Contractors who treat rice, orchards and steep ground need a large farm quadcopter that carries granular fertiliser and seed, spreads it from the air, and travels on a pickup between fields. One person unloads it, opens it, fills it and flies. Two craft should lie side by side on the load bed, so each must fold by hand. It must stand by itself while it is half folded, and must warn the pilot of an arm that isn't locked.

The pilot needs to see how much granulate is left. The granule equipment comes off without tools. Two bought spray heads for liquid work stay on the craft, with their hoses parked.

The battery is the fleet's own: 52 V, 13 Ah and 6 kg, 280 mm wide and 140 mm long, with its socket in a head that overhangs its rear end, 23 mm behind it. It is lowered on two side runners onto an upright 500 A blade plug. The craft works in rain, fertiliser dust and sun, lands on stubble and is hosed down. It is a mid-priced working machine: cost matters, but a crash costs more.

| Target | Value |
|---|---|
| Volume | 20,000 a year |
| Payload | 25 kg of granules, 35 litres |
| Mass without battery | 26 kg at most |
| Drive power | 16 kW at 52 V |
| Upward load at each rotor's mounting | 430 N, about three times the lift in hover |
| Folded size | 1,150 × 700 × 800 mm at most |
| Clearance under the craft | 100 mm or more |
| Spread width from 3 m up | 6 m or more |
| Reading of the load left | within 1 kg |

# The design

Axes: x to the right, y to the tail, z up from the ground.

**1. What has to be lifted**

At the limits, the craft takes off at 26 + 6 + 25 = 57 kg. My parts add up to about 29.7 kg without the battery, so I size the drives for 60.7 kg: 595 N, or about 150 N a rotor. The structure gets the brief's 430 N at each rotor.

**2. Four large rotors**

A rotor of 1,372 mm sweeps 1.48 m². At 150 N its ideal power is 150^1.5 / √(2 × 1.225 × 1.48) = 965 W, or about 1.53 kW at an assumed 63% efficiency. Rotors of 1 m would need 2.1 kW each from the same battery. Eight rotors in stacked pairs would add four motors, controllers and propellers, about 10 kg. Both lose.

At about 1,540 rpm, 1.53 kW is 9.5 N m. A direct-drive outrunner of 48 rpm/V gives 15 N m continuously and 22 N m at peak, so no reducer is needed. At 2,200 rpm, lift and torque roughly double, to 305 N and 19 N m; that is for short bursts. Two 6002 bearings carry each 15 mm shaft, and a hardened washer under the lower one passes the lift into the motor's base. Vanes under the bell's closed top draw air through the windings.

**3. Arms that pass each other when folded**

The arms are 750 mm long in front and 735 mm behind, which leaves about 60 mm between front and rear blade tips. The hinge pins are only about 570 mm apart lengthwise, so arms folding level on upright pins would collide. I lean the front pins 18° and the rear ones 12°. A folded front arm then drops about 212 mm at its motor, and a rear one rises about 124 mm.

The arms are carbon tubes, 46 × 2 mm. At the socket's mouth, 430 N × 622 mm = 267 N m; over 2,915 mm³ that is 92 MPa, against several hundred for carbon tube with mostly lengthwise fibres. Its drilled ends are weaker, so layup, holes and glue are to be tested.

**4. A hinge without play**

The arm's root stops flat against its fork. Bending becomes a couple about 48 mm high, between the upper stop face and the lower bush: 430 N × 750 mm / 48 mm = 6.7 kN. If the 10 mm pin takes it all, it sees 86 MPa in shear and, between bush and fork, up to about 510 MPa in bending, so it is hardened 42CrMo4. A rear arm rises as it folds, so lift also tries to fold it, with 430 N × 735 mm × sin 12° = 66 N m; the latch has to hold that.

A latch with a plain hook would rattle as it wears. This hook slants 8° and has 2.5 mm of reserve, so it draws the arm tight. A thumb screw wedges it home, and a Hall sensor reads a magnet in the lever. Clips hold the folded arms: the front ones on the rear legs, the rear ones on the middle beam.

**5. Two rails between two cast ends**

Arm loads arrive at angles, among legs, cables and electronics. I gather them in a front and a rear beam of A356, gravity die-cast and aged to T6. Each ties its left arm to its right one, so that the rails bend but hardly twist. A single casting for the whole frame would need a die for a part over half a metre long, only to form two straight beams.

The rails are 6061 tube, 40 × 40 × 2 mm. At the middle beam's front bolts, 430 N × 691 mm = 297 N m, with the relieving weights ignored. With the holes taken out, 2,980 mm³ remain: 100 MPa against a yield of about 240. Milled tongues, 72 mm long, are glued and screwed into the rails.

**6. A hopper that is weighed and lifts off**

Bolted to the frame, the hopper would hide its weight. It rests instead on three 50 kg load cells, one behind and one under each side saddle. The saddles' ridges locate it and their spring plungers hold it down, so no load bypasses the cells. Pull two plungers, unscrew one plug, and it lifts out with its spreader. The hopper is blown HDPE, which fertiliser doesn't attack.

**7. Metering and throwing**

A toothed gate, turned by a servo, opens two outlets. A 200 mm disc at 1,100 rpm throws at 0.1 m × 115 rad/s = 11.5 m/s. The same motor turns a stirrer through 25:1 in the neck, where granules would bridge.

**8. Standing on stubble, half folded**

Two hoops of 25 mm tube make the legs and skids. They lift the lowest screw, under the disc, to about 118 mm. The pads sit 632 mm apart, at the ends of the skids' straight, because two folded arms move the centre of mass far along the craft.

**9. Power through a folding joint**

The pack slides down two guides onto the plug, which is strapped to the power board. Four arms at 111 A peak draw 444 A; the plug takes 500 A. Each arm gets two 10 mm² leads and a CAN lead through fork and tube. They bend round a 33 mm roller on the hinge pin, and waves in the tube give 55 mm of slack. The arm feeds have no fuse, since one that blew would drop the craft.

The controller sits under its motor in a finned case, in the rotor's wash. Both main boards lie in gasketed modules; beams, pans and rails drain. Stators, magnet rings, radars, cameras, antennas, servo and spray heads are bought.

**Making, at 20,000 a year**

- End beams and arm roots: gravity die-cast A356-T6, then machined. They carry the arms and must be tough.
- Middle beam, forks, motor mounts, controller cases, bells, saddles: die-cast A380, with draft and little machining.
- Rails: extruded, sawn, drilled. Hoops and spray stalks: bent tube.
- Rotor hubs, clamp plates, latch levers: forged 7075, machined.
- Blades: moulded PA6-CF30, for the fatigue strength of their eyes.
- Clips, guides, most of the spreader: moulded PA6-GF30. Covers and pans: moulded ASA, for the sun.
- Lid and rim: moulded PP. Seals: die-cut foam.

**Assembly and service**

1. Glue and screw the rails onto the end beams; bolt on the middle beam and the hoops.
2. Fit forks, guides, clips, load cells, saddles, radio, closed modules and battery plug.
3. Build each arm on the bench with its motor and controller; pin it into its fork.
4. Fit hubs, blades and clamp plates, and the spray heads on their stalks.
5. Connect the leads, close covers and pans, bolt on the leg braces.
6. Build the hopper with spreader and lid; lower it on, plug it in, fit the plungers.

An arm comes off at its pins once its leads are undone. A blade changes with the clamp plate's two shoulder screws.

**Check against the brief**

- Volume: not shown. Every shaped part has a die, mould or stock section, but for 80,000 arm roots and 160,000 blades a year the cycle times and the number of dies have to be worked out.
- Payload: about 1,220 N of lift against 595 N of weight, by estimate; to be flown. The 35 litres take 25 kg at 0.71 kg a litre.
- Mass: missed, at about 29.7 kg against 26. The motors and castings are the first places to save: together they must lose 3.7 kg, and how they then still bear 430 N and give 16 kW has to be worked out.
- Drive power: not shown. The motors are rated at 4 kW each, but the controllers pass 4 × 75 A × 52 V = 15.6 kW continuously. At 16 kW they draw 308 A together, and the pack is empty after 13 Ah / 308 A × 60 = 2.5 minutes. Whether motors and controllers stay cool enough for that long is to be tested; if they don't, they need a continuous rating of 77 A each.
- 430 N: the rails have margin; tubes, pins, forks, roots, latches, motor mounts and beams are to be tested.
- Folded size: length met at about 1,021 mm, height at about 712 mm. Width missed, at about 960 mm against 700. With the blades turned in it is still about 880 over the spray heads, so two craft don't fit side by side. The spray stalks must swing in and the blades stow turned in; whether that reaches 700 mm, with the blades still clear of hinges, arms and hopper, has to be laid out.
- Clearance: met, 118 mm.
- Spread width: to be tested. The disc's motor is small for 0.5 N m and may give only half of that continuously. The torque at full feed has to be worked out, and a larger motor fitted if this one falls short.
- Load reading: to be tested.
- Battery: met. The bay leaves 292 × 146 mm for a pack of 280 × 140 mm. The hopper's back is flat, since a ledge there would take 20 mm of that length and stop the pack. The rear load cell's lead rises beside the bay and runs over the middle beam, because across the front of the bay it would be in the pack's way.
- Folding and removing the hopper by hand, parked hoses: met. Thumb screws, latches, plungers and plug need no tools, and a rear arm's clip takes about 30 N at the motor.
- Unloading by one person: not shown at about 29.7 kg; how one person gets the craft off the load bed has to be worked out.
- Arm warning: missed. An open latch is reported, a loose thumb screw isn't. A second sensor on each arm must report a screw that isn't driven home; where it sits by the screw, and how its lead gets from there to a board, has to be worked out.
- Standing half folded, landing on stubble, sun, fertiliser dust, rain and hosing: to be tested, above all on the windings, through which the fans draw dust and water.
- Cost: not costed; parts, dies and assembly have to be priced before release.

The weakest spot is the blade's eye. At 2,200 rpm a blade pulls with an estimated 3.4 kN. In glass-filled nylon, which is heavier, it would pull with 3.6 kN, and the eye might just reach its fatigue limit in fast, loaded flight. That would leave no margin against a thrown blade, so the blades are of a carbon-filled grade, which costs more. The eye still needs a spin and fatigue test before anyone flies under it.

**Open points**

The model that follows doesn't have these changes yet.

- Release waits for: thumb-screw sensors, folded width, mass, unloading by one person, the disc's motor, number of dies, cost.
- It also waits for the tests named above, the spin and fatigue test of the blade's eye first.

design.py (build123d, millimetres) builds the pieces and their assembly, and ends with product, the parts list, where each made piece names the folder of its shop programs. Its other words: bodies: what moves as one, the first standing still; joins: how the copies of a body hold; joints: a tree, each at 0 in the pose drawn; stops: copies that meet at the end of a range; couples: gears, screws, belts and cables; springs: their two ends; cables: drawn only; order: each copy with the way it comes from, and how far; show: about six seconds of the product at work; limbs: a latch, tab or flap that bends as part of its piece; carries: the load of its use; yearly: how many are made in a year; spec: the ratings, loads, sizes and flows of such a product; drives: what moves each axis; tools: tool points with their payload; balances: it walks, flies, swims or balances; unit: two parts of one bought reducer or screw. Part 1 of 4:

FILE: design.py
"""Folding agricultural quadcopter with a 35 litre granule spreader. The nose points to -y; the battery bay is empty."""
import functools
import math

from build123d import *


def polar(radius, angle):
    return radius * math.cos(math.radians(angle)), radius * math.sin(math.radians(angle))


def both(half):
    """Corners or places at +x, followed by their mirror images."""
    return [*half, *[(-x, *rest) for x, *rest in reversed(half) if x]]


CUT, KEEP, UP = Mode.SUBTRACT, Mode.INTERSECT, (0, 0, 1)
DRAFT, PIN_DRAFT, FORGE_DRAFT = 1.5, 0.6, 3
SHUT_OFF = 3  # lean of notches and channels, at whose edges two mould halves meet
STOCK = 0.5  # left on cast faces that are machined
CLEAR = {3: 3.4, 3.5: 3.9, 4: 4.5, 5: 5.5, 6: 6.6}  # ISO 273 medium
PILOT = {2.9: 2.3, 3.5: 2.8, 4.2: 3.3}  # for thread-forming screws

# Arms: where the axis passes the hinge, heading, length to the rotor, tilt of the hinge
ARM_Z = 450
ARM_ROOT = {"front": (216, -352), "rear": (221, 244)}
ARM_HEADING = {"front": -29, "rear": 40}
ARM_LENGTH = {"front": 750, "rear": 735}
HINGE_TILT = {"front": 18, "rear": 12}
TUBE_D, TUBE_WALL, SOCKET_BORE = 46, 2, 46.2
CROSS_SEAT = 28.5  # half the grip of a cross bolt

# Arm hinge: x along the arm, y to the side that it folds to, z along the pin
HINGE_AT, CATCH_AT, LEVER_AT = (0, 16), (28, -37), (97, -37)
HINGE_D, CATCH_D, LEVER_PIN_D, PIN_PLAY = 10, 8, 6, 0.05
BUSH_D, BUSH_FLANGE_D, BUSH_LENGTH = 12, 18, 9
FORK_BACK, FORK_PLATE, FORK_IN, FORK_OUT, FORK_MILLED = -30, 8, 25.1, 32, -15
FORK_SCREWS = [(y, z) for y in (6, -40) for z in (-18.5, 18.5)]
HARNESS_AT, HARNESS_HOLE, SENSOR_AT, SENSOR_SPAN = (-16, 0), 22, (-44, 0), (-42, -0.5)
STOP_X, FLANGE_X, TUBE_START, SOCKET_END, SOCKET_D = 38, 43.5, 44, 128, 54.8
EAR_IN, EAR_OUT, EAR_STOCK, ROOT_BOLT_X = 15.2, 24, 0.8, 75
ROOT_SLOT = both([(18, -12, 11), (18, 12, 11)])  # the harness passes between the ears
ROLLER_D, ROLLER_W = 33, 30  # the folded harness bends round it
FORK_LUG = [(FORK_BACK, -50), (STOP_X + STOCK, -48, 2), (STOP_X + STOCK, -14, 2), (8.5, 31.5, 15.5), (FORK_BACK, 31.9)]
ROOT_EAR = [(39, -24), (39, 31.5), (-58.3, 30.3, 15.5)]
ROOT_RIB = [(FLANGE_X, -46), (104, -44.5, 7), (106, -18), (FLANGE_X, -18)]
RIB_IN, RIB_OUT, LEVER_T, LEVER_HUB_T = 4.9, 11, 9, 10.4
LEVER = [(-3, -53, 1.5), (36, -53, 8), (54, -43, 10), (126, -43, 30), (160, -48, 40), (179, -48, 3), (179, -41, 3), (160, -40, 40), (130, -32, 10),
         (50, -32, 6), (46, -30.9, 3), (39.5, -30.9, 1.5), (34.5, -43, 3), (25.4, -43, 4), (23.9, -32, 0.6), (20, -32, 2)]
HOOK_WEDGE, HOOK_RESERVE = 8, 2.5  # the hook's face slants and draws the arm tight; its slot runs on for scatter and wear
HOOK = Pos(*CATCH_AT) * Rot(0, 0, HOOK_WEDGE) * Pos(PIN_PLAY / 2, -HOOK_RESERVE)  # the slot's end; y leads out of it
LOCK_X, LOCK_D, LOCK_LENGTH, LOCK_TURNS = 110, 5, 20, 3  # a thumb screw through the lever's tail
MAGNET_D, MAGNET_T, MAGNET_X, MAGNET_SPOT_D = 4, 3, 9.5, 6  # flush with a spot face in the lever's nose, facing the arm sensor
SPRING_X, SPRING_D, SPRING_SEATS = 118, 5.5, (-25.6, -38.6)
LATCH_OPEN = 10

# Frame
RAIL_X, RAIL, RAIL_WALL, RAIL_Y = 180, 40, 2, {"front": -270, "rear": 172}
RAIL_TOP, FRAME_Y = ARM_Z + RAIL / 2, (RAIL_Y["front"] + RAIL_Y["rear"]) / 2
OUTWARD = {"front": -1, "rear": 1}
STUB, STUB_L, STUB_CAST, STUB_LEAD = 35.4, 72, 37, 1.5  # a milled tongue fills each end of a rail, with a glue gap of 0.3
STUB_SCREWS, STUB_SCREW_Z = (10, 30, 62), 443  # from both sides, under the cable channel
BEAM_TOP, BEAM_BOTTOM, BEAM_WALL, PAD_T, PAD_TOP = ARM_Z + STUB_CAST / 2, 418, 3.5, 8.3, 488
PAD_SPAN, PAD_STOCK, BEAM_DRAFT = (-60, 17), 1.9, 1
BEAM_BAY = {"front": [(161, -270, 2), (161, -277, 3), (135, -303, 8)], "rear": [(161, 172, 2), (161, 207.5, 18)]}
TROUGH_BAY = {"front": [(176.4, -305, 2), (158, -296, 8), (141, -306.5, 30)], "rear": [(181, 218.3, 3), (152, 218.3, 0), (104, 212.5, 0)]}
WEB_AT = {"front": -12, "rear": -8}  # the solid corner that ties pad and leg socket begins here, across the pad
END_WALL, END_WALL_X = 7, {"front": (94, 116), "rear": (105, 130)}  # the outer wall thickens toward the pads
GUSSET_T = 6
GUSSETS = {"front": [((180.4, -341), 90, 34), ((158, -386.9), 180, 42)], "rear": [((189.6, 224), 242, 19), ((156, 267.8), 180, 26)]}  # start in the pad, heading, length
LEG_SETBACK, LEG_SOCKET, LEG_BOLT_Z, LEG_SEAT = 19, (396, 447), 408, 17.5
CHANNEL_W, CHANNEL_Z, CHANNEL_REACH = 24, 451, {"front": 36, "rear": 50}  # cable ways into the rails
DRAIN_D, BEAM_DRAINS = 10, {"front": both([(110, -322)]), "rear": both([(82, 224)])}
TOWER_TOP, BEAM_TOWERS = 508, {"front": both([(122, -366)]), "rear": both([(118, 253)])}
PAN_SCREWS = {"front": both([(84, -374)]), "rear": both([(66, 256)])}
MIDDLE_Y, MIDDLE_W, MIDDLE_TAB, MIDDLE_BOLTS = 37, 30, 6, (25, 66)
MIDDLE_H, MIDDLE_WALL, MIDDLE_TOP, SPACER_D = 38, 3.4, 2.6, 8
CELL_H, CELL_PITCH = 18, 56  # the rear load cell
CELL_Y, CELL_BOLTS, CELL_FOOT, CELL_TOP = -222, (-172, -152), 7, 13  # the side cells: live end, fixed end
SADDLE_X, SADDLE_SCREWS, SADDLE_SEAT = (163, 191, 198), both([(5.5, CELL_Y)]), 4.5  # inner edge, cheek and outer face
RIDGE_HALF, RIDGE_H = 12, 5  # on each saddle, in a groove of the hopper
PLUNGER_AT, PLUNGER_D, PLUNGER_STROKE = (-165, 510), 10, 7
GUIDE_Y, GUIDE_T, GUIDE_WINDOW = 152, 3, (-13, 13, 23, 33)
GUIDE_SCREWS = [(RAIL_Y["rear"] - step - GUIDE_Y, STUB_SCREW_Z - ARM_Z) for step in STUB_SCREWS[:2]]
CLIP_SPAN, CLIP_T, CLIP_FLOOR, CLIP_NECK = (-6, 18), 3.8, 3, 8.5
CLIP_MOUTH, CLIP_ROOT, CLIP_LIP_D = 63, CLIP_NECK + 0.5, 5  # half the mouth's angle; a jaw bends from where it leaves the neck
STOW_X, STOW_SPAN, STOW_T = 172, (-21, 21), 4.5  # the clips of the rear arms, from the hinge
STOW_FOOT, STOW_SEAT, STOW_THREAD, STOW_SCREWS = -46, -42, 11.5, [(0, -8), (0, 8)]
HOSE_D, HOSE_PARK, HOSE_DROP, TIE_SETBACK = 12, (191, 95), 32, 195
HOSE_TIE_X, HOSE_FOOT = 250, 14
CELL_LEAD, MIDDLE_LEAD, PAYLOAD_LEAD = (189.5, -130, RAIL_TOP), (RAIL / 2 - RAIL_X, 57, 438), (189.5, -90, RAIL_TOP - RAIL)  # where leads enter the rails
SMALL_HOLE, LARGE_HOLE, PAYLOAD_SCREWS, PAYLOAD_FLANGE = 6, 12, [(0, -13), (0, 13)], 3  # for grommets and the payload socket

# Landing gear
LEG_D, LEG_WALL, LEG_BEND, KNEE_Z = 25, 1.5, 65, 366
SKID_X, SKID_HALF, SKID_Z = 228, 465, 18
OTHER_HOOP = Pos(0, 2 * FRAME_Y) * Rot(0, 0, 180)
BRACE_D, BRACE_WALL, BRACE_Z, BRACE_FLAT, BRACE_END = 16, 1.5, 312, 30, 12  # above the downward radar's view
BRACE_DRAIN_D, BRACE_DRAINS, LEG_SPACER_L = 3, both([(160, 0)]), 22.7
FOOT_L, FOOT_Y, FOOT_BORE = 60, 316, 24.3  # at the ends of the skid's straight, so that the craft stands with one pair of arms folded

# Covers: corners (x, y, radius) of the right half, at the rim and at the crown
WALL, RIM_Z, NOTCH_Z = 2.5, BEAM_BOTTOM, 501
BLEND, SEAT_BLEND = 1.5, 0.8  # inside corners of the mouldings, and those beside a seat
NOSE_RIM = both([(47, -538, 12), (78, -487, 14), (122, -476, 20), (142, -484, 14), (182, -484, 12), (203, -378, 60), (203, -286, 9), (173, -278, 9), (138, -312, 14)])
NOSE_CROWN = both([(41, -528, 10), (71, -476, 16), (121, -463, 22), (142, -470, 12), (168, -470, 10), (186, -376, 50), (186, -299, 6), (174, -295, 6), (144, -323, 16)])
NOSE_TOP, NOSE_SLOPE = (-300, 542), 8.5
NOSE_VALLEY = both([(82, -560, 5), (80, -396, 30), (136, -290, 5)])
NOSE_PLINTH = both([(40, -524, 12), (61, -474, 30), (58, -402, 24)])
NOSE_VENT = [(73, -458, 3), (77, -398, 3), (67, -402, 3), (64.5, -452, 3)]
RADAR_Y, RADAR_Z, RADAR_D, RADAR_H, RADAR_PCD = -456, 528, 88, 112, 60
LAMPS, LAMP_D, EYES, EYE_D = both([(159, 462)]), 22, both([(24, 462)]), 16
TAIL_RIM = both([(46, 198, 10), (64, 206, 10), (159, 206, 3), (159, 180, 7), (203, 180, 8), (203, 316, 26), (168, 353, 26), (78, 361, 60)])
TAIL_CROWN = both([(45, 204, 10), (63, 212, 12), (165, 212, 7), (165, 187, 4), (191, 187, 5), (191, 310, 20), (161, 340, 20), (77, 347, 60)])
TAIL_TOP, TAIL_SLOPE = (210, 536), -5
TAIL_PANEL_X, TAIL_RECESS, RECESS_Z = 76, both([(72, 185, 5), (48, 262, 10)]), 501
RECESS_PAD = both([(9, 241.5, 3), (9, 248.5, 3)])
NOSE_APRON = both([(135, -314.5), (150, -300.5)])  # sheds water and granules behind the front beam
ANTENNAS, ANTENNA_Z, ANTENNA_D, ANTENNA_H = both([(158, 250)]), 537, 36, 36
PAN_Z, PAN_TOWER_TOP = 398, 500
PAN_RIM = {"front": both([*NOSE_RIM[:5], (195, -418, 8), (150, -352, 20)]), "rear": both([(150, 236, 20), (193, 326, 14), *TAIL_RIM[6:8]])}
PAN_TOWERS = {"front": both([(130, -440)]), "rear": both([(125, 318)])}
BOARD_PROPS = both([(68, 304)])  # under the power module's sockets
PAN_DRAINS = {"front": both([(110, -400), (60, -468)]), "rear": both([(105, 288)])}
LINK_ANTENNAS = both([(90, -432)])
CAMERA_Y, CAMERA_DROP, CAMERA_SCREWS = -496, 30, both([(12, 0)])
DOWN_RADAR_Y, UNIT_SCREWS = 310, both([(30, 0)])
RADIO, RADIO_Z, RADIO_ACCESS_D = (90, 56, 18), 440, 8  # the front beam takes its heat; a driver reaches its screws through the beam's rear wall

# Boards: length, width and screw holes
BOARD_T, POWER_T = 1.6, 2.5
POWER_BOARD, POWER_AT, POWER_HOLES = (180, 86), (0, 279, 473.5), both([(0, -38), (85, -38), (85, 38), (0, 38)])
FLIGHT_BOARD, FLIGHT_AT, FLIGHT_HOLES = (130, 60), (0, -345, 436), both([(0, -25), (60, -25), (60, 25), (0, 25)])
ESC_BOARD, ESC_Z, ESC_HOLES = (110, 66), -28, both([(48, -28), (48, 28)])
PHASE_PADS, GAP_PAD, GAP_PAD_T = [(24 * k - 11.2, 0) for k in range(3)], (-18, 52, -23, 19), 2  # the pad lies under every transistor and shunt
PLUG_Y, PLUG_Z, PLUG, PLUG_SCREWS, PLUG_EAR, PLUG_FLANGE = 218, 475, (84, 20, 30), both([(51, 0)]), 5, 4
TERMINAL, TERMINAL_H, ESC_TERMINALS = (9, 9), 11, [(-49, -16), (-49, -2)]  # M5 terminals for ring lugs: minus, plus
ARM_TERMINALS = {"rear": [(70, -33), (70, -19)], "front": [(80, -6), (80, 8)]}
BATTERY_TERMINAL, BATTERY_TERMINALS, TERMINAL_SCREWS, TERMINAL_PITCH = (26, 12), both([(24, -33)]), both([(7, 0)]), 3.6
CONVERTER, CONVERTERS = (51, 25.5), both([(29, -3)])
SOCKET_H, SEALED_SOCKET_H, SEALED_SOCKET = 7.5, 18, {2: (8.1, 7), 3: (8.4, 9), 4: (8.4, 11), 6: (12.8, 9.8), 8: (12.5, 11.8)}  # JST PH; JST JWPF by its poles
# place and poles of each socket; those of PAIRED stand at both sides. Sockets with as many poles have the same supply on the same pins
POWER_SOCKETS = {"rear arm": (74, 22, 2), "front arm": (58, 22, 2), "arm sensor": (74, 35, 3), "nose link": (-41, 35, 8), "computer link": (-24, 35, 4),
                 "down radar": (-58, 35, 4), "rear cell": (-42, 20, 4), "spreader motor": (42, 35, 6), "gate servo": (58, 35, 4)}
FLIGHT_SOCKETS = {"nose link": (-45, 21, 8), "computer link": (-28, 21, 4), "radar": (13, -21, 4), "radio": (-13, -21, 4), "pilot camera": (0, -12, 4),
                  "stereo camera": (29, -21, 4), "lamp": (45, -21, 3), "arm sensor": (58, -10, 3), "load cell": (58, 6, 4)}
PAIRED = ("rear arm", "front arm", "arm sensor", "stereo camera", "lamp", "load cell")
ESC_SOCKETS = {"bus": (-50, 7.5), "atomiser or light": (-48.5, 15.5)}

# Sealed modules: a tray, the board, a sheet of foam that grips the sockets, and a lid
MODULES = {"front": (FLIGHT_BOARD, BOARD_T, FLIGHT_HOLES), "rear": (POWER_BOARD, POWER_T, POWER_HOLES)}
MODULE_AT, MODULE_EARS = {"front": FLIGHT_AT, "rear": POWER_AT}, {"front": both([(75, -15), (75, 15)]), "rear": both([(100, -39), (100, -19)])}
TRAY_WALL, TRAY_FOOT, TRAY_RIM, TRAY_EAR, FOAM_T, FOAM_GAP = 2, -5, 4.5, 3, 3, 2
LID_SKIRT, MODULE_BOSS = 4, TRAY_RIM + FOAM_GAP
EAR_HOLE = 3.6  # ISO 273 coarse for M3: it takes up the scatter of the tray's shrinkage
MODULE_VENTS, VENT_HOLE, VENT_D, VENT_T = {"front": [(-17, 0)], "rear": []}, 3, 10, 0.3  # the barometer breathes through a membrane under the tray

# Motor mount and motor: z from the arm's axis
MOUNT = [(66, -66, 62), (66, 66, 62), (-42, 66, 62), (-86, 34, 8), (-86, -34, 8), (-42, -66, 62)]
DECK_Z, DECK_T, MOUNT_RIM, MOUNT_WALL = 29, 4, -30, 2
DECK_SKIN, DECK_PAD = 2.2, [(36, -38, 33), (36, 38, 33), (-84.5, 26, 1.5), (-84.5, -26, 1.5)]  # the deck is thick only from the motor to the socket
TUBE_END, MOUNT_END, MOUNT_BOLT_X, MOUNT_SOCKET_D = -88, -160, -112, 52
SEAL_T, SEAL_GAP, SEAL_HOLE, SEAL_HOLE_AT = 6, 4, (15.5, 5.5), (-7.5, -4.5)
CASE_SCREWS, CASE_T, GASKET_W, GASKET_T, GASKET_GAP = both([(38, -39), (38, 39)]), 2.5, 7, 1.5, 1
CASE_Z = MOUNT_RIM - GASKET_GAP - CASE_T
FIN_H, FIN_PITCH, STALK_X, FOOT_SCREWS = 11, 9, -64, [(0, -19), (0, 19)]
MOTOR_PCD, SPIGOT_D = 50, 38
PHASE_AT, PHASE_HOLE, PHASE_LEADS = (-44, 0), 16, [polar(3.6, 180 + 120 * k) for k in range(3)]
MOTOR_SCREWS = [polar(MOTOR_PCD / 2, 45 + 90 * k) for k in range(4)]
DUCT_R, DUCT_D, DUCT_Z, INLET_D, DUCTS = 23, 9, 35.5, 8, [90 * k + a for k in range(4) for a in (-14, 14)]  # cooling air passes through the base
STATOR_D, STATOR_BORE, STATOR_Z, STATOR_H = 100, 60, 42, 33
STATOR_TOP = STATOR_Z + STATOR_H
SHAFT_D, BEARING_D, BEARING_W, BEARING_Z = 15, 32, 9, (30, 66)  # bearing 6002-2RS C3
RETAINER = (17, 6.4, 3)  # DIN 6340; it clamps the inner rings and carries the lift
RING_D, RING_Z = 112, (40, 77)
BELL_D, BELL_RIM, BELL_TOP, SHAFT_HEAD = 119, 38, 89.5, (22, 4)
FAN_VANES, FAN_R, FAN_Z, FAN_VANE_T = 12, (30, 54), (80, 86), 2.6  # under the bell's closed top
BALANCE_SCREWS, BALANCE_Z = [(0, -45), (0, 45)], 89

# Rotor
PIVOT_R, PIVOT_D, HUB_EAR_H, HUB_T, POST_D = 40, 10, 14, 5, 28
HUB_SCREWS = both([(11, -19), (11, 19)])
BLADE_ROOT_D, BLADE_ROOT_T, WASHER_D, WASHER_T, CLAMP_T = 38, 6.3, 28, 1, 4.8
BLADE_T, BLADE_BUSH_D, BLADE_BOSS_D, BLADE_BOSS_BLEND = 12, 14, 18, 2.5  # the boss blends into the eye, where the blade bends
WAVE_GAP, WAVE_FREE, WAVE_T, WAVE_D = 1.2, 1.6, 0.4, (10.5, 22)  # a wave washer here keeps each blade's friction
POST_H = HUB_EAR_H + BLADE_T + 2 * WASHER_T + WAVE_GAP
# from the pivot: station, leading edge, trailing edge, thickness, pitch angle, share of the chord ahead of the thickest place, taper toward the edges
BLADE = [(7, 16, -16, 5.9, 0, 0.5, 0.1), (28, 17, -18, 6.2, 2.5, 0.45, 0.1), (55, 19, -24, 6.3, 10, 0.38, 0.15), (90, 23, -33, 6.4, 16, 0.3, 0.2),
         (140, 26, -43, 6.5, 19, 0.24, 0.3), (190, 28, -48, 6.5, 17.5, 0.21, 0.4), (260, 27, -44, 6.4, 15, 0.2, 0.5), (360, 25, -37, 6.3, 12.5, 0.2, 0.6),
         (460, 23, -31, 5.8, 10.5, 0.2, 0.65), (550, 21, -26, 4.6, 9, 0.2, 0.65), (610, 19, -23, 3.4, 8, 0.2, 0.65), (646, 16, -21, 2.4, 7.5, 0.2, 0.65)]
BLADE_LAND, BLADE_CAMBER, BLADE_STEPS = 0.9, 0.04, [k / 8 for k in range(9)]
BLADE_STOPS = (-127, 129)  # where an anticlockwise blade meets the hub's post

# Atomiser
STALK_D, STALK_WALL, STALK_BEND, STALK_LEGS, STALK_LEAN, STALK_TOWARD = 16, 1.5, 48, (50, 160), 20, 60
FOOT_T, FOOT_H, FOOT_D, FOOT_SCREW_Z = 4, 30, 23, -20
ATOMISER_D, ATOMISER_H, ATOMISER_DISC_D = 46, 62, 70

# Hopper, about its own axis: rows of height, half width, front, back, corner
HOPPER_Y, HOPPER_WALL, SEAT_Z, HOPPER_TOP = -128, 2.5, RAIL_TOP + CELL_H, 612
HOPPER_BIN = [(222, 72, -72, 72, 36), (306, 150, -156, 142, 45), (SEAT_Z + 30, 156, -162, 146, 45)]
HOPPER_HEAD = [(SEAT_Z, 190, -172, 174, 52), (587, 184, -171.5, 174, 48), (601, 170.5, -170.5, 170.5, 40), (HOPPER_TOP, 170.5, -170.5, 170.5, 40)]
NECK_D, NECK_Z, MOUTH, MOUTH_TOP = 120, 196, 126, 622
RIM_HALF, RIM_CORNER, RIM_TOP, RIM_SKIRT = 175, 42, 615, 603
FRONT_RIM_SCREWS, CORNER_SCREWS, CORNER_PLATE_T = both([(60, -138)]), [(154.5, 132), (139.5, 147)], 2.5
RIM_SCREWS = FRONT_RIM_SCREWS + both(CORNER_SCREWS)
RIVET_NUT_D, RIVET_NUT_HEAD, RIVET_NUT_L, NECK_NUT_SUNK = 6, 7.6, 10, 0.15
LID_HALF, LID_CORNER, LID_Z, LID_TOP, LID_OPEN = 154, 36, 620.5, 630, 110
LID_HINGE_Y, LID_PIN_D, LID_PIN_L, LUG_T, RIM_LUGS, LID_LUGS = 164, 4, 60, 4, (54, 81.5, 109), (58.4, 77.1, 85.9, 104.6)
CATCH_SCREWS, CATCH_Y, CATCH_T = both([(33, -164)]), -175.5, 1.7
CATCH_LIP = (-188, 576)  # its finger lip ends here

# Spreader
FLOOR_Z, FLOOR_T, CUP_TOP, NECK_SCREW_Z = 160, 3, 218, 208
OUTLET, OUTLET_ANGLE, GATE_TRAVEL = (27, 54), 60, 70
MODULE, GATE_TEETH, PINION_TEETH, GATE_T, GATE_PLAY, GATE_BORE = 1.5, 94, 28, 3, 0.25, 46
SERVO_X, GATE_Z = MODULE * (GATE_TEETH + PINION_TEETH) / 2, FLOOR_Z - GATE_PLAY - GATE_T
SERVO_SCREWS, SERVO_POST = [(-14.5, 0), (34.5, 0)], 10
SPLINE_TEETH, SPLINE_D, SPLINE_ROOT_D, SPLINE_L, SPLINE_PLAY = 25, 5.9, 5.4, 4, 0.05  # the 25T output spline of standard servos
HOOD_D, HOOD_RIM, HOOD_SCREWS = 256, 132, [polar(82, a) for a in (50, 130, 230, 310)]
SPREADER_MOTOR_D, SPREADER_MOTOR_H, SPREADER_SCREWS = 36, 62, [polar(14, 45 + 90 * k) for k in range(4)]
DISC_D, DISC_Z, DISC_SHAFT, VANES = 200, 120, 8, 6
STIRRER_Z = FLOOR_Z + FLOOR_T + SPREADER_MOTOR_H + 12
STIRRER_RATIO, GEARBOX_Z, PADDLE_R = 25, 203, 36
CONDUIT, CONDUIT_ANGLE, CONDUIT_AT = (6, 4.5, 52), 340, (0, 169, 15)  # between the outlets, far under the paddles


# ---------------------------------------------------------------- sketches
def lean(depth, angle):
    """How far a face at this angle moves over this depth."""
    return abs(depth) * math.tan(math.radians(angle))


def oblong(x0, x1, y0, y1, radius):
    return [(x1, y0, radius), (x1, y1, radius), (x0, y1, radius), (x0, y0, radius)]


def octagon(half, y0, y1, corner, radius):
    return both([(half - corner, y0, radius), (half, y0 + corner, radius), (half, y1 - corner, radius), (half - corner, y1, radius)])


def outline(corners, z=0, inset=0, plane=Plane.XY):
    """A face through corners (x, y, radius), anticlockwise, drawn in by inset. z is its height, or a function of y for a sloping face."""
    flat = [Vector(c[0], c[1]) for c in corners]
    points, radii = [], []
    for k, p in enumerate(flat):
        a, b = (p - flat[k - 1]).normalized(), (flat[(k + 1) % len(flat)] - p).normalized()
        q = p + Vector(-a.Y - b.Y, a.X + b.X) * (inset / (1 + a.dot(b)))
        points.append(plane.from_local_coords((q.X, q.Y, z(q.Y) if callable(z) else z)))
        radius = corners[k][2] if len(corners[k]) > 2 else 0
        radii.append(radius and max(radius - inset * math.copysign(1, a.cross(b).Z), 0.4))
    turns = []
    for k, (p, radius) in enumerate(zip(points, radii)):
        a, b = (points[k - 1] - p).normalized(), (points[(k + 1) % len(points)] - p).normalized()
        half = math.radians(a.get_angle(b)) / 2
        reach = radius / math.tan(half)
        turns.append([p + a * reach, p + (a + b).normalized() * (radius / math.sin(half) - radius), p + b * reach] if radius else [p])
    edges = []
    for k, turn in enumerate(turns):
        edges.append(Edge.make_line(turns[k - 1][-1], turn[0]))
        if len(turn) > 1:
            edges.append(Edge.make_three_point_arc(*turn))
    return Face(Wire(edges))


def drafted(corners, z0, z1, draft=DRAFT, inset=0, plane=Plane.XY):
    """Two sections for a loft that narrows from z0 to z1."""
    return [outline(corners, z0, inset, plane), outline(corners, z1, inset + lean(z1 - z0, draft), plane)]


def stepped(corners, levels, plane=Plane.XY):
    """Sections of one outline at levels (height, inset)."""
    return [outline(corners, z, inset, plane) for z, inset in levels]


def profile(corners):
    """A half section (radius, z, corner radius) to revolve about Z."""
    return outline(corners, plane=Plane.XZ)


def rod(d, z0, z1, at=(0, 0), draft=0, plane=Plane.XY):
    """A round boss or hole, d across at z0, narrowing by its draft toward z1."""
    foot = Plane(plane.from_local_coords((at[0], at[1], z0)), x_dir=plane.x_dir * 0.6 + plane.y_dir * 0.8, z_dir=plane.z_dir * math.copysign(1, z1 - z0))
    if draft:
        return Solid.make_cone(d / 2, d / 2 - lean(z1 - z0, draft), abs(z1 - z0), foot)
    return Solid.make_cylinder(d / 2, abs(z1 - z0), foot)


def rods(d, z0, z1, places, draft=0, plane=Plane.XY):
    return [rod(d, z0, z1, at, draft, plane) for at in places]


def slab(corners, z0, z1, plane=Plane.XY):
    return Solid.extrude(outline(corners, z0, 0, plane), plane.z_dir * (z1 - z0))


def block(x0, x1, y0, y1, z0, z1):
    return slab(oblong(x0, x1, y0, y1, 0), z0, z1)


def sector(r0, r1, a0, a1, z):
    at = lambda r, a: (*polar(r, a), z)
    return Face(Wire([Edge.make_line(at(r0, a0), at(r1, a0)), Edge.make_three_point_arc(at(r1, a0), at(r1, (a0 + a1) / 2), at(r1, a1)),
                      Edge.make_line(at(r1, a1), at(r0, a1)), Edge.make_three_point_arc(at(r0, a1), at(r0, (a0 + a1) / 2), at(r0, a0))]))


def flatted(d, z0, z1, draft=0):
    """A shaft end with a 1 mm flat, or the hole for it."""
    flat = [face.outer_wire() for face in drafted(oblong(-d, d / 2 - 1, -d, d, 0), z0, z1, draft)]
    return rod(d, z0, z1, draft=draft) & Solid.make_loft(flat, True)


def tooth(teeth, angle, z, backlash=0.15):
    """One involute tooth of 20 degrees, its middle at this angle."""
    pitch, pressure = MODULE * teeth / 2, math.radians(20)
    base, root, tip = pitch * math.cos(pressure), pitch - 1.25 * MODULE, pitch + MODULE
    roll = lambda r: math.tan(math.acos(base / r)) - math.acos(base / r)
    half = lambda r: math.degrees((math.pi * MODULE / 2 - backlash) / (2 * pitch) + roll(pitch) - roll(r))
    start = max(base, root - 0.2)
    flanks = [[Vector(*polar(r, angle + s * half(r)), z) for r in (start + (tip - start) * k / 4 for k in range(5))] for s in (-1, 1)]
    feet = [Vector(*polar(root - 1, angle + s * half(start)), z) for s in (-1, 1)]
    lines = [(flanks[0][-1], flanks[1][-1]), (flanks[1][0], feet[1]), (feet[1], feet[0]), (feet[0], flanks[0][0])]
    return Face(Wire([*(Edge.make_spline(f) for f in flanks), *(Edge.make_line(*ends) for ends in lines)]))


def radial(angle):
    """The upright plane that looks outward at this angle."""
    return Plane((0, 0, 0), x_dir=(*polar(1, angle + 90), 0), z_dir=(*polar(1, angle), 0))


def mirrored(corners):
    return [(-x, *rest) for x, *rest in reversed(corners)]


def creases(shape, inside=True):
    """The sharp inside corners of a solid, or its sharp outside corners."""
    normals = {}
    for face in shape.faces():
        for edge in face.edges():
            normals.setdefault(edge, []).append(face.normal_at(edge @ 0.5))
    return ShapeList(edge for edge, pair in normals.items() if pair[0].get_angle(pair[-1]) > 8 and (pair[0].cross(pair[-1]).dot(edge % 0.5) < 0) == inside)


def centred(size, radius, at=(0, 0)):
    return oblong(at[0] - size[0] / 2, at[0] + size[0] / 2, at[1] - size[1] / 2, at[1] + size[1] / 2, radius)


# ---------------------------------------------------------------- skeleton
def arm_frame(end, side):
    """x along the arm from its hinge, z up; side is 1 at +x."""
    x, y = ARM_ROOT[end]
    return Pos(side * x, y, ARM_Z) * Rot(0, 0, 90 - side * (90 - ARM_HEADING[end]))


def hinge_frame(end, side):
    """Fork, root and lever are turned over where the arm folds clockwise."""
    return arm_frame(end, side) * Rot(-side * HINGE_TILT[end] + (180 if side == OUTWARD[end] else 0), 0, 0)


def point(frame, *at):
    return (frame * Pos(*at)).position


def way(frame, *along):
    return (point(frame, *along) - frame.position).normalized()


def fold_angle(end):
    """The fold that lays an arm alongside the rail."""
    frame = hinge_frame(end, 1)
    return math.degrees(math.atan2(way(frame, 1, 0, 0).X, -way(frame, 0, 1, 0).X))


def folded_frame(end, side):
    return hinge_frame(end, side) * Pos(*HINGE_AT) * Rot(0, 0, fold_angle(end)) * Pos(-HINGE_AT[0], -HINGE_AT[1])


def on_pad(end, along, across, radius=0):
    """A corner in plan, from the right-hand hinge: along the arm, and across to its folding side."""
    p = point(arm_frame(end, 1), along, -OUTWARD[end] * across, 0)
    return p.X, p.Y, radius


def from_end(end, corners):
    """Corners listed from the craft's end inward, put anticlockwise."""
    return corners if end == "front" else corners[::-1]


def leg_y(end):
    return RAIL_Y[end] + OUTWARD[end] * LEG_SETBACK


def leg_line(end):
    """Top, knee and heel of a right-hand leg."""
    return Vector(RAIL_X, leg_y(end), LEG_SOCKET[1]), Vector(RAIL_X, leg_y(end), KNEE_Z), Vector(SKID_X, FRAME_Y + OUTWARD[end] * SKID_HALF, SKID_Z)


def brace_seat(end):
    """The point of the leg's axis behind the brace, and the way that the brace faces."""
    _, knee, heel = leg_line(end)
    down = heel - knee
    return knee + down * ((BRACE_Z - KNEE_Z) / down.Z), Vector(0, -down.Z, down.Y).normalized() * OUTWARD[end]


def rear_leg(side):
    """The frame of a rear leg's slanting part, z down along it."""
    _, knee, heel = (Vector(side * p.X, p.Y, p.Z) for p in leg_line("rear"))
    return Plane(knee, z_dir=heel - knee).location


def clip_frame(side):
    """On the folded front arm's axis where it passes the rear leg: x away from the leg, z toward the hinge."""
    arm, leg = folded_frame("front", side), rear_leg(side)
    along, down = way(arm, 1, 0, 0), way(leg, *UP)
    across = along.cross(down)
    reach = (leg.position - arm.position).cross(down).dot(across) / across.dot(across)
    return Plane(point(arm, reach, 0, 0), x_dir=across * -side, z_dir=-along).location


def clip_mouth(side):
    """The angle from which the arm swings into its clip."""
    entry = way(clip_frame(side).inverse() * folded_frame("front", side), 0, -1, 0)
    return math.degrees(math.atan2(entry.Y, entry.X))


def stow_frame(side):
    """On the folded rear arm's axis in its clip: x the way out of the clip, z along the arm."""
    arm = folded_frame("rear", side)
    return Plane(point(arm, STOW_X, 0, 0), x_dir=way(arm, 0, -1, 0), z_dir=way(arm, 1, 0, 0)).location


CLIP_FOOT = (clip_frame(1).inverse() * rear_leg(1)).position.X + LEG_D / 2


# ---------------------------------------------------------------- frame
def in_rail(end, step):
    """The y of a place so far into the rails from this end."""
    return RAIL_Y[end] - OUTWARD[end] * step


def stub_screws(end):
    return [(in_rail(end, step), STUB_SCREW_Z) for step in STUB_SCREWS]


def board_posts(end):
    _, y0, z = MODULE_AT[end]
    return [(x, y0 + y) for x, y in MODULE_EARS[end]], z + TRAY_FOOT


def plug_posts(end):
    return [(x, PLUG_Y) for x, _ in PLUG_SCREWS if end == "rear"]


def radio_frame():
    """On the outside of the front beam's front wall: y up the wall, z away from it."""
    wall_y = on_pad("front", FORK_BACK + PAD_STOCK, PAD_SPAN[0])[1]
    return Pos(0, wall_y + lean(BEAM_TOP - RADIO_Z, BEAM_DRAFT), RADIO_Z) * Rot(90 + BEAM_DRAFT, 0, 0)


def radio_holes(end):
    """Diameter, start and end, in the radio's frame, of the holes for its screws and for their driver."""
    back = radio_frame().position.Y - BEAM_BAY["front"][-1][1]
    return [(CLEAR[3], 0, -2 * BEAM_WALL), (RADIO_ACCESS_D, back, back + 2 * BEAM_WALL)] if end == "front" else []


def channels(end):
    """Cable ways along each tongue and over the leg socket; their inner half runs on into the trough."""
    x0, x1 = RAIL_X - CHANNEL_W / 2, RAIL_X + CHANNEL_W / 2
    tip, short, far = (in_rail(end, step) for step in (STUB_L + 2, -CHANNEL_REACH["front"], -CHANNEL_REACH[end]))
    corners = from_end(end, [(x0, far), *([(RAIL_X - 3, far), (RAIL_X - 3, short)] if far != short else []), (x1, short), (x1, tip), (x0, tip)])
    return [corners, mirrored(corners)]


def stub_casting(end, x):
    """Two cheeks and a web, with a boss for each screw."""
    bottom, web, half = BEAM_TOP - STUB_CAST, CHANNEL_Z - BEAM_WALL, CHANNEL_W / 2 + 1
    with BuildPart() as stub:
        loft(drafted(oblong(x - RAIL / 2 + 1.1, x + RAIL / 2 - 1.1, *sorted((in_rail(end, -3), in_rail(end, STUB_L))), 0), BEAM_TOP, bottom, 1))
        loft(drafted(oblong(x - half, x + half, *sorted((in_rail(end, 6), in_rail(end, STUB_L + 5))), 3), bottom, web), mode=CUT)
        for y, _ in stub_screws(end):
            for s in (1, -1):
                loft(drafted(centred((8, 11), 3, (x + s * half, y)), web, bottom))
    return stub.part


def stub_stock(end, x):
    """What the mill takes off round a tongue."""
    with BuildPart() as stock:
        add(slab(centred((RAIL + 4, RAIL + 4), 0, (ARM_Z, x)), RAIL_Y[end], in_rail(end, STUB_L + 1), Plane.ZX))
        levels = [(in_rail(end, step), inset) for step, inset in ((0, 0), (STUB_L - STUB_LEAD, 0), (STUB_L + 1, STUB_LEAD + 1))]
        loft(stepped(centred((STUB, STUB), 0, (ARM_Z, x)), levels, Plane.ZX), ruled=True, mode=CUT)
    return stock.part


def beam_casting(end):
    """A trough with a hinge pad, a leg socket and a rail tongue at each side"""
    out, floor, face = OUTWARD[end], BEAM_BOTTOM + BEAM_WALL, FORK_BACK + PAD_STOCK
    edge, inner, y = RAIL_X + RAIL / 2 - 1, FORK_BACK - PAD_T, leg_y(end)
    shoulder = {"front": [on_pad(end, face, PAD_SPAN[1] + 6, 2), (edge + 4.5, -302, 10), (edge, y - 1, 10)],
                "rear": [on_pad(end, face, PAD_SPAN[1], 2), on_pad(end, FORK_BACK - 1, PAD_SPAN[1] + 3.4, 2), (edge, y + 6, 10)]}[end]
    plan = [on_pad(end, face, PAD_SPAN[0], 3), *shoulder, (edge, RAIL_Y[end], 2), *BEAM_BAY[end]]
    wall_y = plan[0][1]
    (_, y0, _), (_, y1, _) = on_pad(end, inner, 0), on_pad(end, inner, 1)
    trough = [*[(x, wall_y - out * wall, 0) for x, wall in zip(END_WALL_X[end], (BEAM_WALL, END_WALL))],
              on_pad(end, inner, (wall_y - out * END_WALL - y0) / (y1 - y0), 3), on_pad(end, inner, WEB_AT[end], 3), *TROUGH_BAY[end]]
    heel = {"front": [(inner - 1, 20), (inner - 7, 6), (inner, -8)], "rear": [(inner + 0.3, 20)]}[end]
    pad = from_end(end, [on_pad(end, a, b, 2) for a, b in ((inner, (wall_y - out * 0.3 - y0) / (y1 - y0)), (face - 0.1, PAD_SPAN[0] + 0.6), (face - 0.1, 16.5), *heel)])
    posts, post_top = board_posts(end)
    with BuildPart() as beam:
        loft(drafted(both(from_end(end, plan)), BEAM_TOP, BEAM_BOTTOM, BEAM_DRAFT))
        loft(drafted(both(from_end(end, trough)), BEAM_TOP, floor, BEAM_DRAFT), mode=CUT)
        for side in (1, -1):
            x = side * RAIL_X
            loft(drafted(pad if side > 0 else mirrored(pad), BEAM_TOP, PAD_TOP))
            for start, heading, length in GUSSETS[end]:
                foot = Plane(Pos(side * start[0], start[1]) * Rot(0, 0, 90 - side * (90 - heading)))
                loft([outline(oblong(0, reach, -GUSSET_T / 2, GUSSET_T / 2, 0), z, lean(z - BEAM_TOP, DRAFT), foot) for reach, z in ((length, BEAM_TOP), (7, PAD_TOP - 2))])
            add(rod(33, BEAM_BOTTOM, LEG_SOCKET[0], (x, y), 1))
            seat = LEG_SEAT + lean(BEAM_BOTTOM - LEG_BOLT_Z, PIN_DRAFT)
            loft(drafted(oblong(x - seat, x + seat, y - 7, y + 7, 1.5), BEAM_BOTTOM, LEG_SOCKET[0], PIN_DRAFT))
            add(rod(33.5, floor, CHANNEL_Z, (x, y), 1))
            add(stub_casting(end, x))
            add(rod(LEG_D - 2, *LEG_SOCKET, (x, y), DRAFT), mode=CUT)
        for channel in channels(end):
            loft(drafted(channel, BEAM_TOP, CHANNEL_Z, SHUT_OFF), mode=CUT)
            loft(drafted(channel, BEAM_TOP, PAD_TOP + 1, -DRAFT), mode=CUT)
        for x, plug_y in plug_posts(end):
            loft(drafted(centred((12.5, 15), 4, (x, plug_y - 1)), floor, PLUG_Z, 1))
        add(rods(20, floor, TOWER_TOP, BEAM_TOWERS[end], 1.2))
        for x, tower_y in BEAM_TOWERS[end]:  # the floor is doubled round each tower's hole
            loft(drafted(oblong(x - 24, x + 24, *sorted((tower_y - out * 18, wall_y - out * 1.5)), 4), floor, floor + BEAM_WALL, 25))
        add(rods(14, BEAM_BOTTOM, TOWER_TOP - BEAM_WALL, BEAM_TOWERS[end], 1.2), mode=CUT)
        add(rods(8.5, floor, post_top, posts, 0.8))
        add(rods(9, floor, floor + 6, PAN_SCREWS[end], DRAFT))
    return beam.part


def beam(end):
    posts, post_top = board_posts(end)
    with BuildPart() as part:
        add(beam_casting(end))
        for side in (1, -1):
            pad = Plane(hinge_frame(end, side) * Plane.YZ.location)
            extrude(outline(oblong(-80, 45, -60, 60, 0), FORK_BACK, plane=pad), 5, pad.z_dir, mode=CUT)
            add(rods(6, FORK_BACK, FORK_BACK - 12, FORK_SCREWS, plane=pad) + rods(5, FORK_BACK, FORK_BACK - 14, FORK_SCREWS, plane=pad), mode=CUT)
            add(rod(HARNESS_HOLE, FORK_BACK, FORK_BACK - 12, HARNESS_AT, plane=pad), mode=CUT)
            add(rod(6, FORK_BACK, FORK_BACK - 12, SENSOR_AT, plane=pad), mode=CUT)
            add(rod(LEG_D + 0.1, *LEG_SOCKET, (side * RAIL_X, leg_y(end))), mode=CUT)
            add(stub_stock(end, side * RAIL_X), mode=CUT)
            add(rod(CLEAR[5], side * (RAIL_X - RAIL / 2), side * (RAIL_X + RAIL / 2), (leg_y(end), LEG_BOLT_Z), plane=Plane.YZ), mode=CUT)
        add(rods(5, -RAIL_X - RAIL, RAIL_X + RAIL, stub_screws(end), plane=Plane.YZ), mode=CUT)
        add(rods(5, PLUG_Z, PLUG_Z - 12.5, plug_posts(end)) + rods(DRAIN_D, BEAM_BOTTOM, BEAM_BOTTOM + 5, BEAM_DRAINS[end]), mode=CUT)
        add(rods(CLEAR[4], TOWER_TOP, TOWER_TOP - 5, BEAM_TOWERS[end]), mode=CUT)
        add(rods(3, post_top, post_top - 8, posts), mode=CUT)
        add(rods(4, BEAM_BOTTOM, BEAM_BOTTOM + 10, PAN_SCREWS[end]), mode=CUT)
        for hole in radio_holes(end):
            add(rods(*hole, UNIT_SCREWS, plane=Plane(radio_frame())), mode=CUT)
    return part.part


def make_front_beam():
    return beam("front")


def make_rear_beam():
    return beam("rear")


def middle_casting():
    edge, inside, y0, y1 = RAIL_X + RAIL / 2 - 2, RAIL_X - RAIL / 2 - 0.5, MIDDLE_Y - MIDDLE_W / 2, MIDDLE_Y + MIDDLE_W / 2
    tab = [(edge, 14, 5), (edge, 102, 5), (170, 102, 5), (166, 77, 10), (150, y1 - 1, 6), (132, y1 - 1, 3), (132, y0 + 1, 3), (160, y0 + 1, 3), (165, 14, 3)]
    with BuildPart() as part:
        loft(drafted(oblong(-inside, inside, y0, y1, 4), RAIL_TOP, RAIL_TOP - MIDDLE_H, 1))
        for x0, x1 in ((-inside + 3, -95), (-92, -32), (-24, 24), (32, 92), (95, inside - 3)):  # pockets between the ribs
            loft(drafted(oblong(x0, x1, y0 + MIDDLE_WALL, y1 - MIDDLE_WALL, 2.5), RAIL_TOP - MIDDLE_H, RAIL_TOP - MIDDLE_TOP, 1), mode=CUT)
        for side, corners in ((1, tab), (-1, mirrored(tab))):
            loft(drafted(corners, RAIL_TOP, RAIL_TOP + MIDDLE_TAB, 1))
            loft(drafted(centred((14, 34), 2, (side * (edge + 1), stow_frame(side).position.Y)), RAIL_TOP, RAIL_TOP + 17))  # seat of the rear arm's clip
            add(stow_frame(side) * Pos(STOW_FOOT, 0) * Rot(0, PIN_DRAFT, 0) * block(0, 30, -30, 30, -30, 30), mode=CUT)
    return part.part


HOSE_SCREWS = both([(HOSE_PARK[0] - HOSE_FOOT, HOSE_PARK[1])])


def make_middle_beam():
    with BuildPart() as part:
        add(middle_casting())
        with Locations(*both([(RAIL_X, y, RAIL_TOP) for y in MIDDLE_BOLTS])):
            Hole(CLEAR[5] / 2)
        add(rods(4, RAIL_TOP, RAIL_TOP - 8.5, both([(CELL_PITCH / 2, MIDDLE_Y)])), mode=CUT)
        add(rods(4, RAIL_TOP, RAIL_TOP + MIDDLE_TAB, HOSE_SCREWS), mode=CUT)
        for side in (1, -1):
            for size, depth in ((4, STOW_THREAD), (3.3, STOW_THREAD + 3.3)):
                add(rods(size, STOW_FOOT + 1, STOW_FOOT - depth, STOW_SCREWS, plane=Plane(stow_frame(side) * Plane.YZ.location)), mode=CUT)
    return part.part


def rail_holes(side):
    """Place, direction, diameter and depth of each plain hole, about the rail's own axis. Only smooth sleeves stand among the cables inside."""
    top, down, across = RAIL / 2, (0, 0, -1), (side, 0, 0)
    holes = [((-side * top, y, z - ARM_Z), across, CLEAR[5], RAIL) for end in RAIL_Y for y, z in stub_screws(end)]
    holes += [hole for y in MIDDLE_BOLTS + CELL_BOLTS for hole in (((0, y, top), down, SPACER_D + 0.2, RAIL_WALL), ((0, y, -top), UP, CLEAR[5], RAIL_WALL))]
    x, y, z = CELL_LEAD
    leads = [((side * x, y, z), down, SMALL_HOLE), (PAYLOAD_LEAD, UP, LARGE_HOLE) if side > 0 else (MIDDLE_LEAD, across, SMALL_HOLE)]
    holes += [((x - side * RAIL_X, y, z - ARM_Z), along, d, RAIL_WALL) for (x, y, z), along, d in leads]
    return holes + [((0, FRAME_Y, -top), UP, BRACE_DRAIN_D, RAIL_WALL)]


def rail_threads(side):
    """M3 in the underside, for the payload socket; its screws end flush with the wall."""
    return [(PAYLOAD_LEAD[0] - RAIL_X + x, PAYLOAD_LEAD[1] + y) for x, y in PAYLOAD_SCREWS if side > 0]


def rail(side):
    with BuildPart() as part:
        with BuildSketch(Plane.ZX.offset(RAIL_Y["front"])):
            RectangleRounded(RAIL, RAIL, 3)
            RectangleRounded(RAIL - 2 * RAIL_WALL, RAIL - 2 * RAIL_WALL, 1, mode=CUT)
        extrude(amount=RAIL_Y["rear"] - RAIL_Y["front"])
        add([Solid.make_cylinder(d / 2, depth + 0.5, Plane(at, z_dir=along)) for at, along, d, depth in rail_holes(side)] + rods(3, 0, -RAIL, rail_threads(side)), mode=CUT)
    return part.part


def make_right_rail():
    return rail(1)


def make_left_rail():
    return rail(-1)


def make_battery_guide():
    """z points into the bay, y upward. The pack's runner slides between the two ribs, and its latch springs into the window."""
    plate = oblong(-24, 24, -62, 42, 4)
    ribs = [[outline(oblong(x - 1.5, x + 1.5, -59, 39, 0.5), GUIDE_T), outline(oblong(x - 1.2, x + 1.2, -58.5, 27, 0.5), 14)] for x in (-21.5, 21.5)]
    with BuildPart() as part:
        for rib in (*ribs, drafted(oblong(-21, 21, -58, -55, 0), GUIDE_T, 13)):
            with BuildPart() as blended:
                extrude(outline(plate, 0, -2 * BLEND), GUIDE_T, UP)
                loft(rib)
                fillet(creases(blended), BLEND)
        loft(drafted(plate, 0, 15), mode=KEEP)
        loft(drafted(oblong(*GUIDE_WINDOW, 1.5), GUIDE_T, 0), mode=CUT)
        with Locations(*GUIDE_SCREWS):
            Hole(CLEAR[5] / 2)
    return part.part


def clip_jaws(d, wall, mouth, z0, z1):
    """An open ring with a round lip at each end."""
    r = d / 2 + 0.1
    with BuildPart() as jaws:
        loft([sector(r + inset, r + wall - inset, mouth + CLIP_MOUTH, mouth + 360 - CLIP_MOUTH, z) for z, inset in ((z0, 0), (z1, lean(z1 - z0, PIN_DRAFT)))])
        add(rods(CLIP_LIP_D, z0, z1, [polar(r + CLIP_LIP_D / 2 + 0.05, mouth + s * CLIP_MOUTH) for s in (1, -1)], PIN_DRAFT))
    return jaws.part


def arm_clip(side):
    """A saddle on the rear leg, under the hinge; its jaws spring over the folded front arm and hold it with about 20 N"""
    local, (z0, z1) = clip_frame(side).inverse(), CLIP_SPAN
    mouth, r = clip_mouth(side), MOUNT_SOCKET_D / 2 + 0.1
    with BuildPart() as part:
        add(clip_jaws(MOUNT_SOCKET_D, CLIP_T, mouth, z0, z1))
        loft(drafted(oblong(CLIP_FOOT - 1.2, -r, -CLIP_NECK, CLIP_NECK, 1), z0, z1, PIN_DRAFT))
        floor = CLIP_FOOT + CLIP_FLOOR + lean(z0, PIN_DRAFT)
        loft(drafted(oblong(floor, 3 - r, -4.5, 4.5, 0.5), z0, z1, -PIN_DRAFT), mode=CUT)
        add(rod(LEG_D, 0, KNEE_Z, plane=Plane(local * rear_leg(side))), mode=CUT)
        add(rod(CLEAR[3.5], CLIP_FOOT - 2, -r, plane=Plane.YZ), mode=CUT)
    return part.part


def make_left_arm_clip():
    return arm_clip(-1)


def make_right_arm_clip():
    return arm_clip(1)

def stow_moulding():
    """Its jaws spring over the folded rear arm and hold it with about 130 N, which is 30 N at the motor."""
    r, slant = TUBE_D / 2, lean(STOW_SPAN[0], PIN_DRAFT)
    with BuildPart() as part:
        add(clip_jaws(TUBE_D, STOW_T, 0, *STOW_SPAN))
        loft(drafted(oblong(STOW_FOOT - slant, -r - 2, -CLIP_NECK, CLIP_NECK, 1), *STOW_SPAN, PIN_DRAFT))
        fillet(creases(part).filter_by_position(Axis.X, STOW_FOOT, 0), STOW_T / 2)
        loft(drafted(oblong(STOW_SEAT + slant, -r - STOW_T - 0.5, -4.5, 4.5, 0.5), *STOW_SPAN, -PIN_DRAFT), mode=CUT)
    return part.part


def make_rear_arm_clip():
    with BuildPart() as part:
        add(stow_moulding())
        add(rods(8, 0, STOW_SEAT + 4, STOW_SCREWS, plane=Plane.YZ) + rods(CLEAR[4], 0, STOW_FOOT - 1, STOW_SCREWS, plane=Plane.YZ), mode=CUT)
    return part.part


SADDLE_Z = RAIL_TOP + CELL_TOP


def saddle_casting(side):
    """Screwed to a side cell's live end. Its ridge and cheek locate the hopper and its plunger holds it down, so nothing bypasses the cell."""
    (inner, cheek, outer), (y, z) = SADDLE_X, PLUNGER_AT
    screws = [(side * RAIL_X + x, screw_y) for x, screw_y in SADDLE_SCREWS]

    def patch(x0, x1, y0, y1, radius):
        return oblong(*sorted((side * x0, side * x1)), y0, y1, radius)

    with BuildPart() as part:
        loft(drafted(patch(inner, cheek + 3, CELL_Y - 18, CELL_Y + 18, 2), SADDLE_Z, SEAT_Z))
        loft([outline(patch(inner + 1 + rise / 2, cheek + 2, CELL_Y - RIDGE_HALF + rise, CELL_Y + RIDGE_HALF - rise, 0), SEAT_Z + rise) for rise in (0, RIDGE_H)])
        loft(drafted(patch(cheek, cheek + 4.5, CELL_Y - 19, y, 1.5), SADDLE_Z, SEAT_Z + 16, 1))
        loft(drafted(patch(cheek - 0.1, outer + 1, y - 10, y + 10, 1.5), SADDLE_Z, z + 10, PIN_DRAFT))
        add(rods(9.5, SADDLE_Z + SADDLE_SEAT, z, screws, -DRAFT) + rods(CLEAR[5], SADDLE_Z, SEAT_Z, screws, -DRAFT), mode=CUT)
    return part.part


def hopper_saddle(side):
    with BuildPart() as part:
        add(saddle_casting(side))
        for d, x in ((PLUNGER_D, SADDLE_X[1] - 1), (15, SADDLE_X[2])):
            add(rod(d, side * x, side * (SADDLE_X[2] + 2), PLUNGER_AT, plane=Plane.YZ), mode=CUT)
    return part.part


def make_left_hopper_saddle():
    return hopper_saddle(-1)


def make_right_hopper_saddle():
    return hopper_saddle(1)


# ---------------------------------------------------------------- landing gear
def bent_tube(points, d, wall, radius):
    with BuildPart() as tube:
        with BuildLine() as path:
            FilletPolyline(*points, radius=radius)
        with BuildSketch(Plane(points[0], z_dir=points[1] - points[0])):
            Circle(d / 2)
            Circle(d / 2 - wall, mode=CUT)
        sweep(path=path.wire())
    return tube.part


def hoop_path():
    return [*leg_line("front"), *reversed(leg_line("rear"))]


def hoop_holes():
    """Place, direction, diameter and depth of each hole. Both legs have the arm clip's, so that one hoop serves either side."""
    holes = []
    for end in RAIL_Y:
        at, facing = brace_seat(end)
        clip = clip_frame(1) if end == "rear" else OTHER_HOOP * clip_frame(-1)
        holes += [((RAIL_X + LEG_D / 2, leg_y(end), LEG_BOLT_Z), (-1, 0, 0), CLEAR[5], LEG_D), (point(clip, CLIP_FOOT, 0, 0), way(clip, -1, 0, 0), PILOT[3.5], LEG_WALL),
                  *[(at + facing * (LEG_D / 2), -facing, d, depth) for d, depth in ((CLEAR[5], LEG_D), (SPACER_D + 0.2, 2 * LEG_WALL))]]
    return holes


def make_landing_hoop():
    with BuildPart() as part:
        add(bent_tube(hoop_path(), LEG_D, LEG_WALL, LEG_BEND))
        add([rod(d, -1, depth + 0.5, plane=Plane(at, z_dir=along)) for at, along, d, depth in hoop_holes()], mode=CUT)
    return part.part


def make_gear_brace():
    """A tube with both ends pressed flat on its axis"""
    span, r = brace_seat("front")[0].X, BRACE_D / 2
    flat_w, flat_x = math.pi * (BRACE_D - BRACE_WALL) / 2 + BRACE_WALL, span + BRACE_END - BRACE_FLAT
    round_x = flat_x - 1.2 * BRACE_D
    with BuildPart() as part:
        for inset, mode in ((0, Mode.ADD), (BRACE_WALL - 0.02, CUT)):
            with BuildSketch(Plane.YZ.offset(round_x)) as tube:
                Circle(r - inset)
            with BuildSketch(Plane.YZ.offset(flat_x)):
                SlotOverall(flat_w - 2 * inset, 2 * (BRACE_WALL - inset))
            loft(mode=mode)
            extrude(tube.sketch, -round_x, mode=mode)
        with BuildSketch(Plane.YZ.offset(flat_x)):
            SlotOverall(flat_w, 2 * BRACE_WALL)
        extrude(amount=BRACE_FLAT)
        with Locations((span, 0)):
            Hole(CLEAR[5] / 2)
        mirror(about=Plane.YZ)
        add(rods(BRACE_DRAIN_D, 0, -BRACE_D, BRACE_DRAINS), mode=CUT)
    return part.part


def make_foot_pad():
    """A ribbed sleeve, stretched onto the skid"""
    with BuildPart() as part:
        revolve(profile([(FOOT_BORE / 2, -FOOT_L / 2), (SKID_Z - 3.5, -FOOT_L / 2), (SKID_Z - 2, 3 - FOOT_L / 2), (SKID_Z - 2, FOOT_L / 2 - 3), (SKID_Z - 3.5, FOOT_L / 2), (FOOT_BORE / 2, FOOT_L / 2)]))
        for z in (-18, 0, 18):
            revolve(profile([(SKID_Z - 3, z - 7), (SKID_Z, z - 4.5), (SKID_Z, z + 4.5), (SKID_Z - 3, z + 7)]))
    return part.part


# ---------------------------------------------------------------- arm hinge
def cheeks(corners, near, far, x0, x1, draft):
    """Two plates of this outline, near to far from the middle at x0, thinning toward x1."""
    with BuildPart() as pair:
        for z0, z1 in ((near, far), (-far, -near)):
            loft(drafted(oblong(-70, 70, z0, z1, 0), x0, x1, draft, plane=Plane.YZ))
        extrude(outline(corners, -far - 1), 2 * far + 2, UP, mode=KEEP)
    return pair.part


def fork_casting():
    with BuildPart() as part:
        add(cheeks(FORK_LUG, FORK_IN - 1, FORK_OUT + 1, FORK_BACK, STOP_X + 1, 0.6))
        loft(drafted(oblong(-49.5, 16.5, -FORK_OUT, FORK_OUT, 0), FORK_BACK, FORK_BACK + FORK_PLATE, 3, plane=Plane.YZ))
        add(rod(HARNESS_HOLE + 1, FORK_BACK + FORK_PLATE, FORK_BACK, HARNESS_AT, 4, Plane.YZ), mode=CUT)
    return part.part


def make_hinge_fork():
    with BuildPart() as part:
        add(fork_casting())
        for z0, z1 in ((-FORK_IN, FORK_IN), (FORK_OUT, FORK_OUT + 5), (-FORK_OUT - 5, -FORK_OUT)):
            add(block(FORK_MILLED, STOP_X + 5, -60, 40, z0, z1), mode=CUT)
        add(block(STOP_X, STOP_X + 5, -60, 40, -40, 40), mode=CUT)
        for at, d in ((HINGE_AT, HINGE_D), (CATCH_AT, CATCH_D)):
            with Locations(Pos(*at, FORK_OUT), Pos(*at, -FORK_OUT) * Rot(180, 0, 0)):
                CounterSinkHole(d / 2, d / 2 + 0.4, counter_sink_angle=90)
        add(rods(CLEAR[6], FORK_BACK, FORK_BACK + FORK_PLATE, FORK_SCREWS, plane=Plane.YZ), mode=CUT)
        add(rod(5, FORK_BACK, FORK_BACK + FORK_PLATE, SENSOR_AT, plane=Plane.YZ), mode=CUT)  # M5 x 0.5 for the arm sensor
    return part.part


def bolt_rib(x0, x1, bolt_x):
    """Sections of the rib that seats a socket's cross bolt."""
    high = CROSS_SEAT + lean(bolt_x - x0, PIN_DRAFT)
    return drafted(oblong(-7, 7, -high, high, 1.5), x0, x1, PIN_DRAFT, plane=Plane.YZ)


def root_casting():
    with BuildPart() as part:
        loft(drafted(oblong(-29, 32, -FORK_OUT, FORK_OUT, 5), FLANGE_X, STOP_X - STOCK, 2, plane=Plane.YZ))
        add(cheeks(ROOT_EAR, EAR_IN, EAR_OUT + EAR_STOCK, STOP_X + 1, -16, PIN_DRAFT))
        add(rod(SOCKET_D, FLANGE_X, SOCKET_END, draft=PIN_DRAFT, plane=Plane.YZ))
        add(cheeks(ROOT_RIB, RIB_IN, RIB_OUT, FLANGE_X, SOCKET_END, PIN_DRAFT))
        loft(bolt_rib(FLANGE_X, ROOT_BOLT_X + 9, ROOT_BOLT_X))
        add(rod(SOCKET_BORE - 0.4, SOCKET_END, TUBE_START, draft=PIN_DRAFT, plane=Plane.YZ), mode=CUT)
        loft(drafted(ROOT_SLOT, TUBE_START, STOP_X - 1, 3, plane=Plane.YZ), mode=CUT)
    return part.part


def make_arm_root():
    with BuildPart() as part:
        add(root_casting())
        for z0, z1 in ((EAR_OUT, 40), (-40, -EAR_OUT)):
            add(block(-20, STOP_X, -40, 40, z0, z1), mode=CUT)
        with Locations(Plane.YZ.offset(SOCKET_END)):
            CounterSinkHole(SOCKET_BORE / 2, SOCKET_BORE / 2 + 0.5, SOCKET_END - TUBE_START, 90)
        with Locations(Pos(*HINGE_AT, EAR_OUT), Pos(*HINGE_AT, -EAR_OUT) * Rot(180, 0, 0)):
            CounterSinkHole(BUSH_D / 2, BUSH_D / 2 + 0.4, counter_sink_angle=90)
        with Locations(LEVER_AT):
            Hole(LEVER_PIN_D / 2)
        with Locations((ROOT_BOLT_X, 0)):
            Hole(CLEAR[5] / 2)
        add(rod(SPRING_D + 0.5, *SPRING_SEATS, (0, SPRING_X), plane=Plane.ZX), mode=CUT)
    return part.part
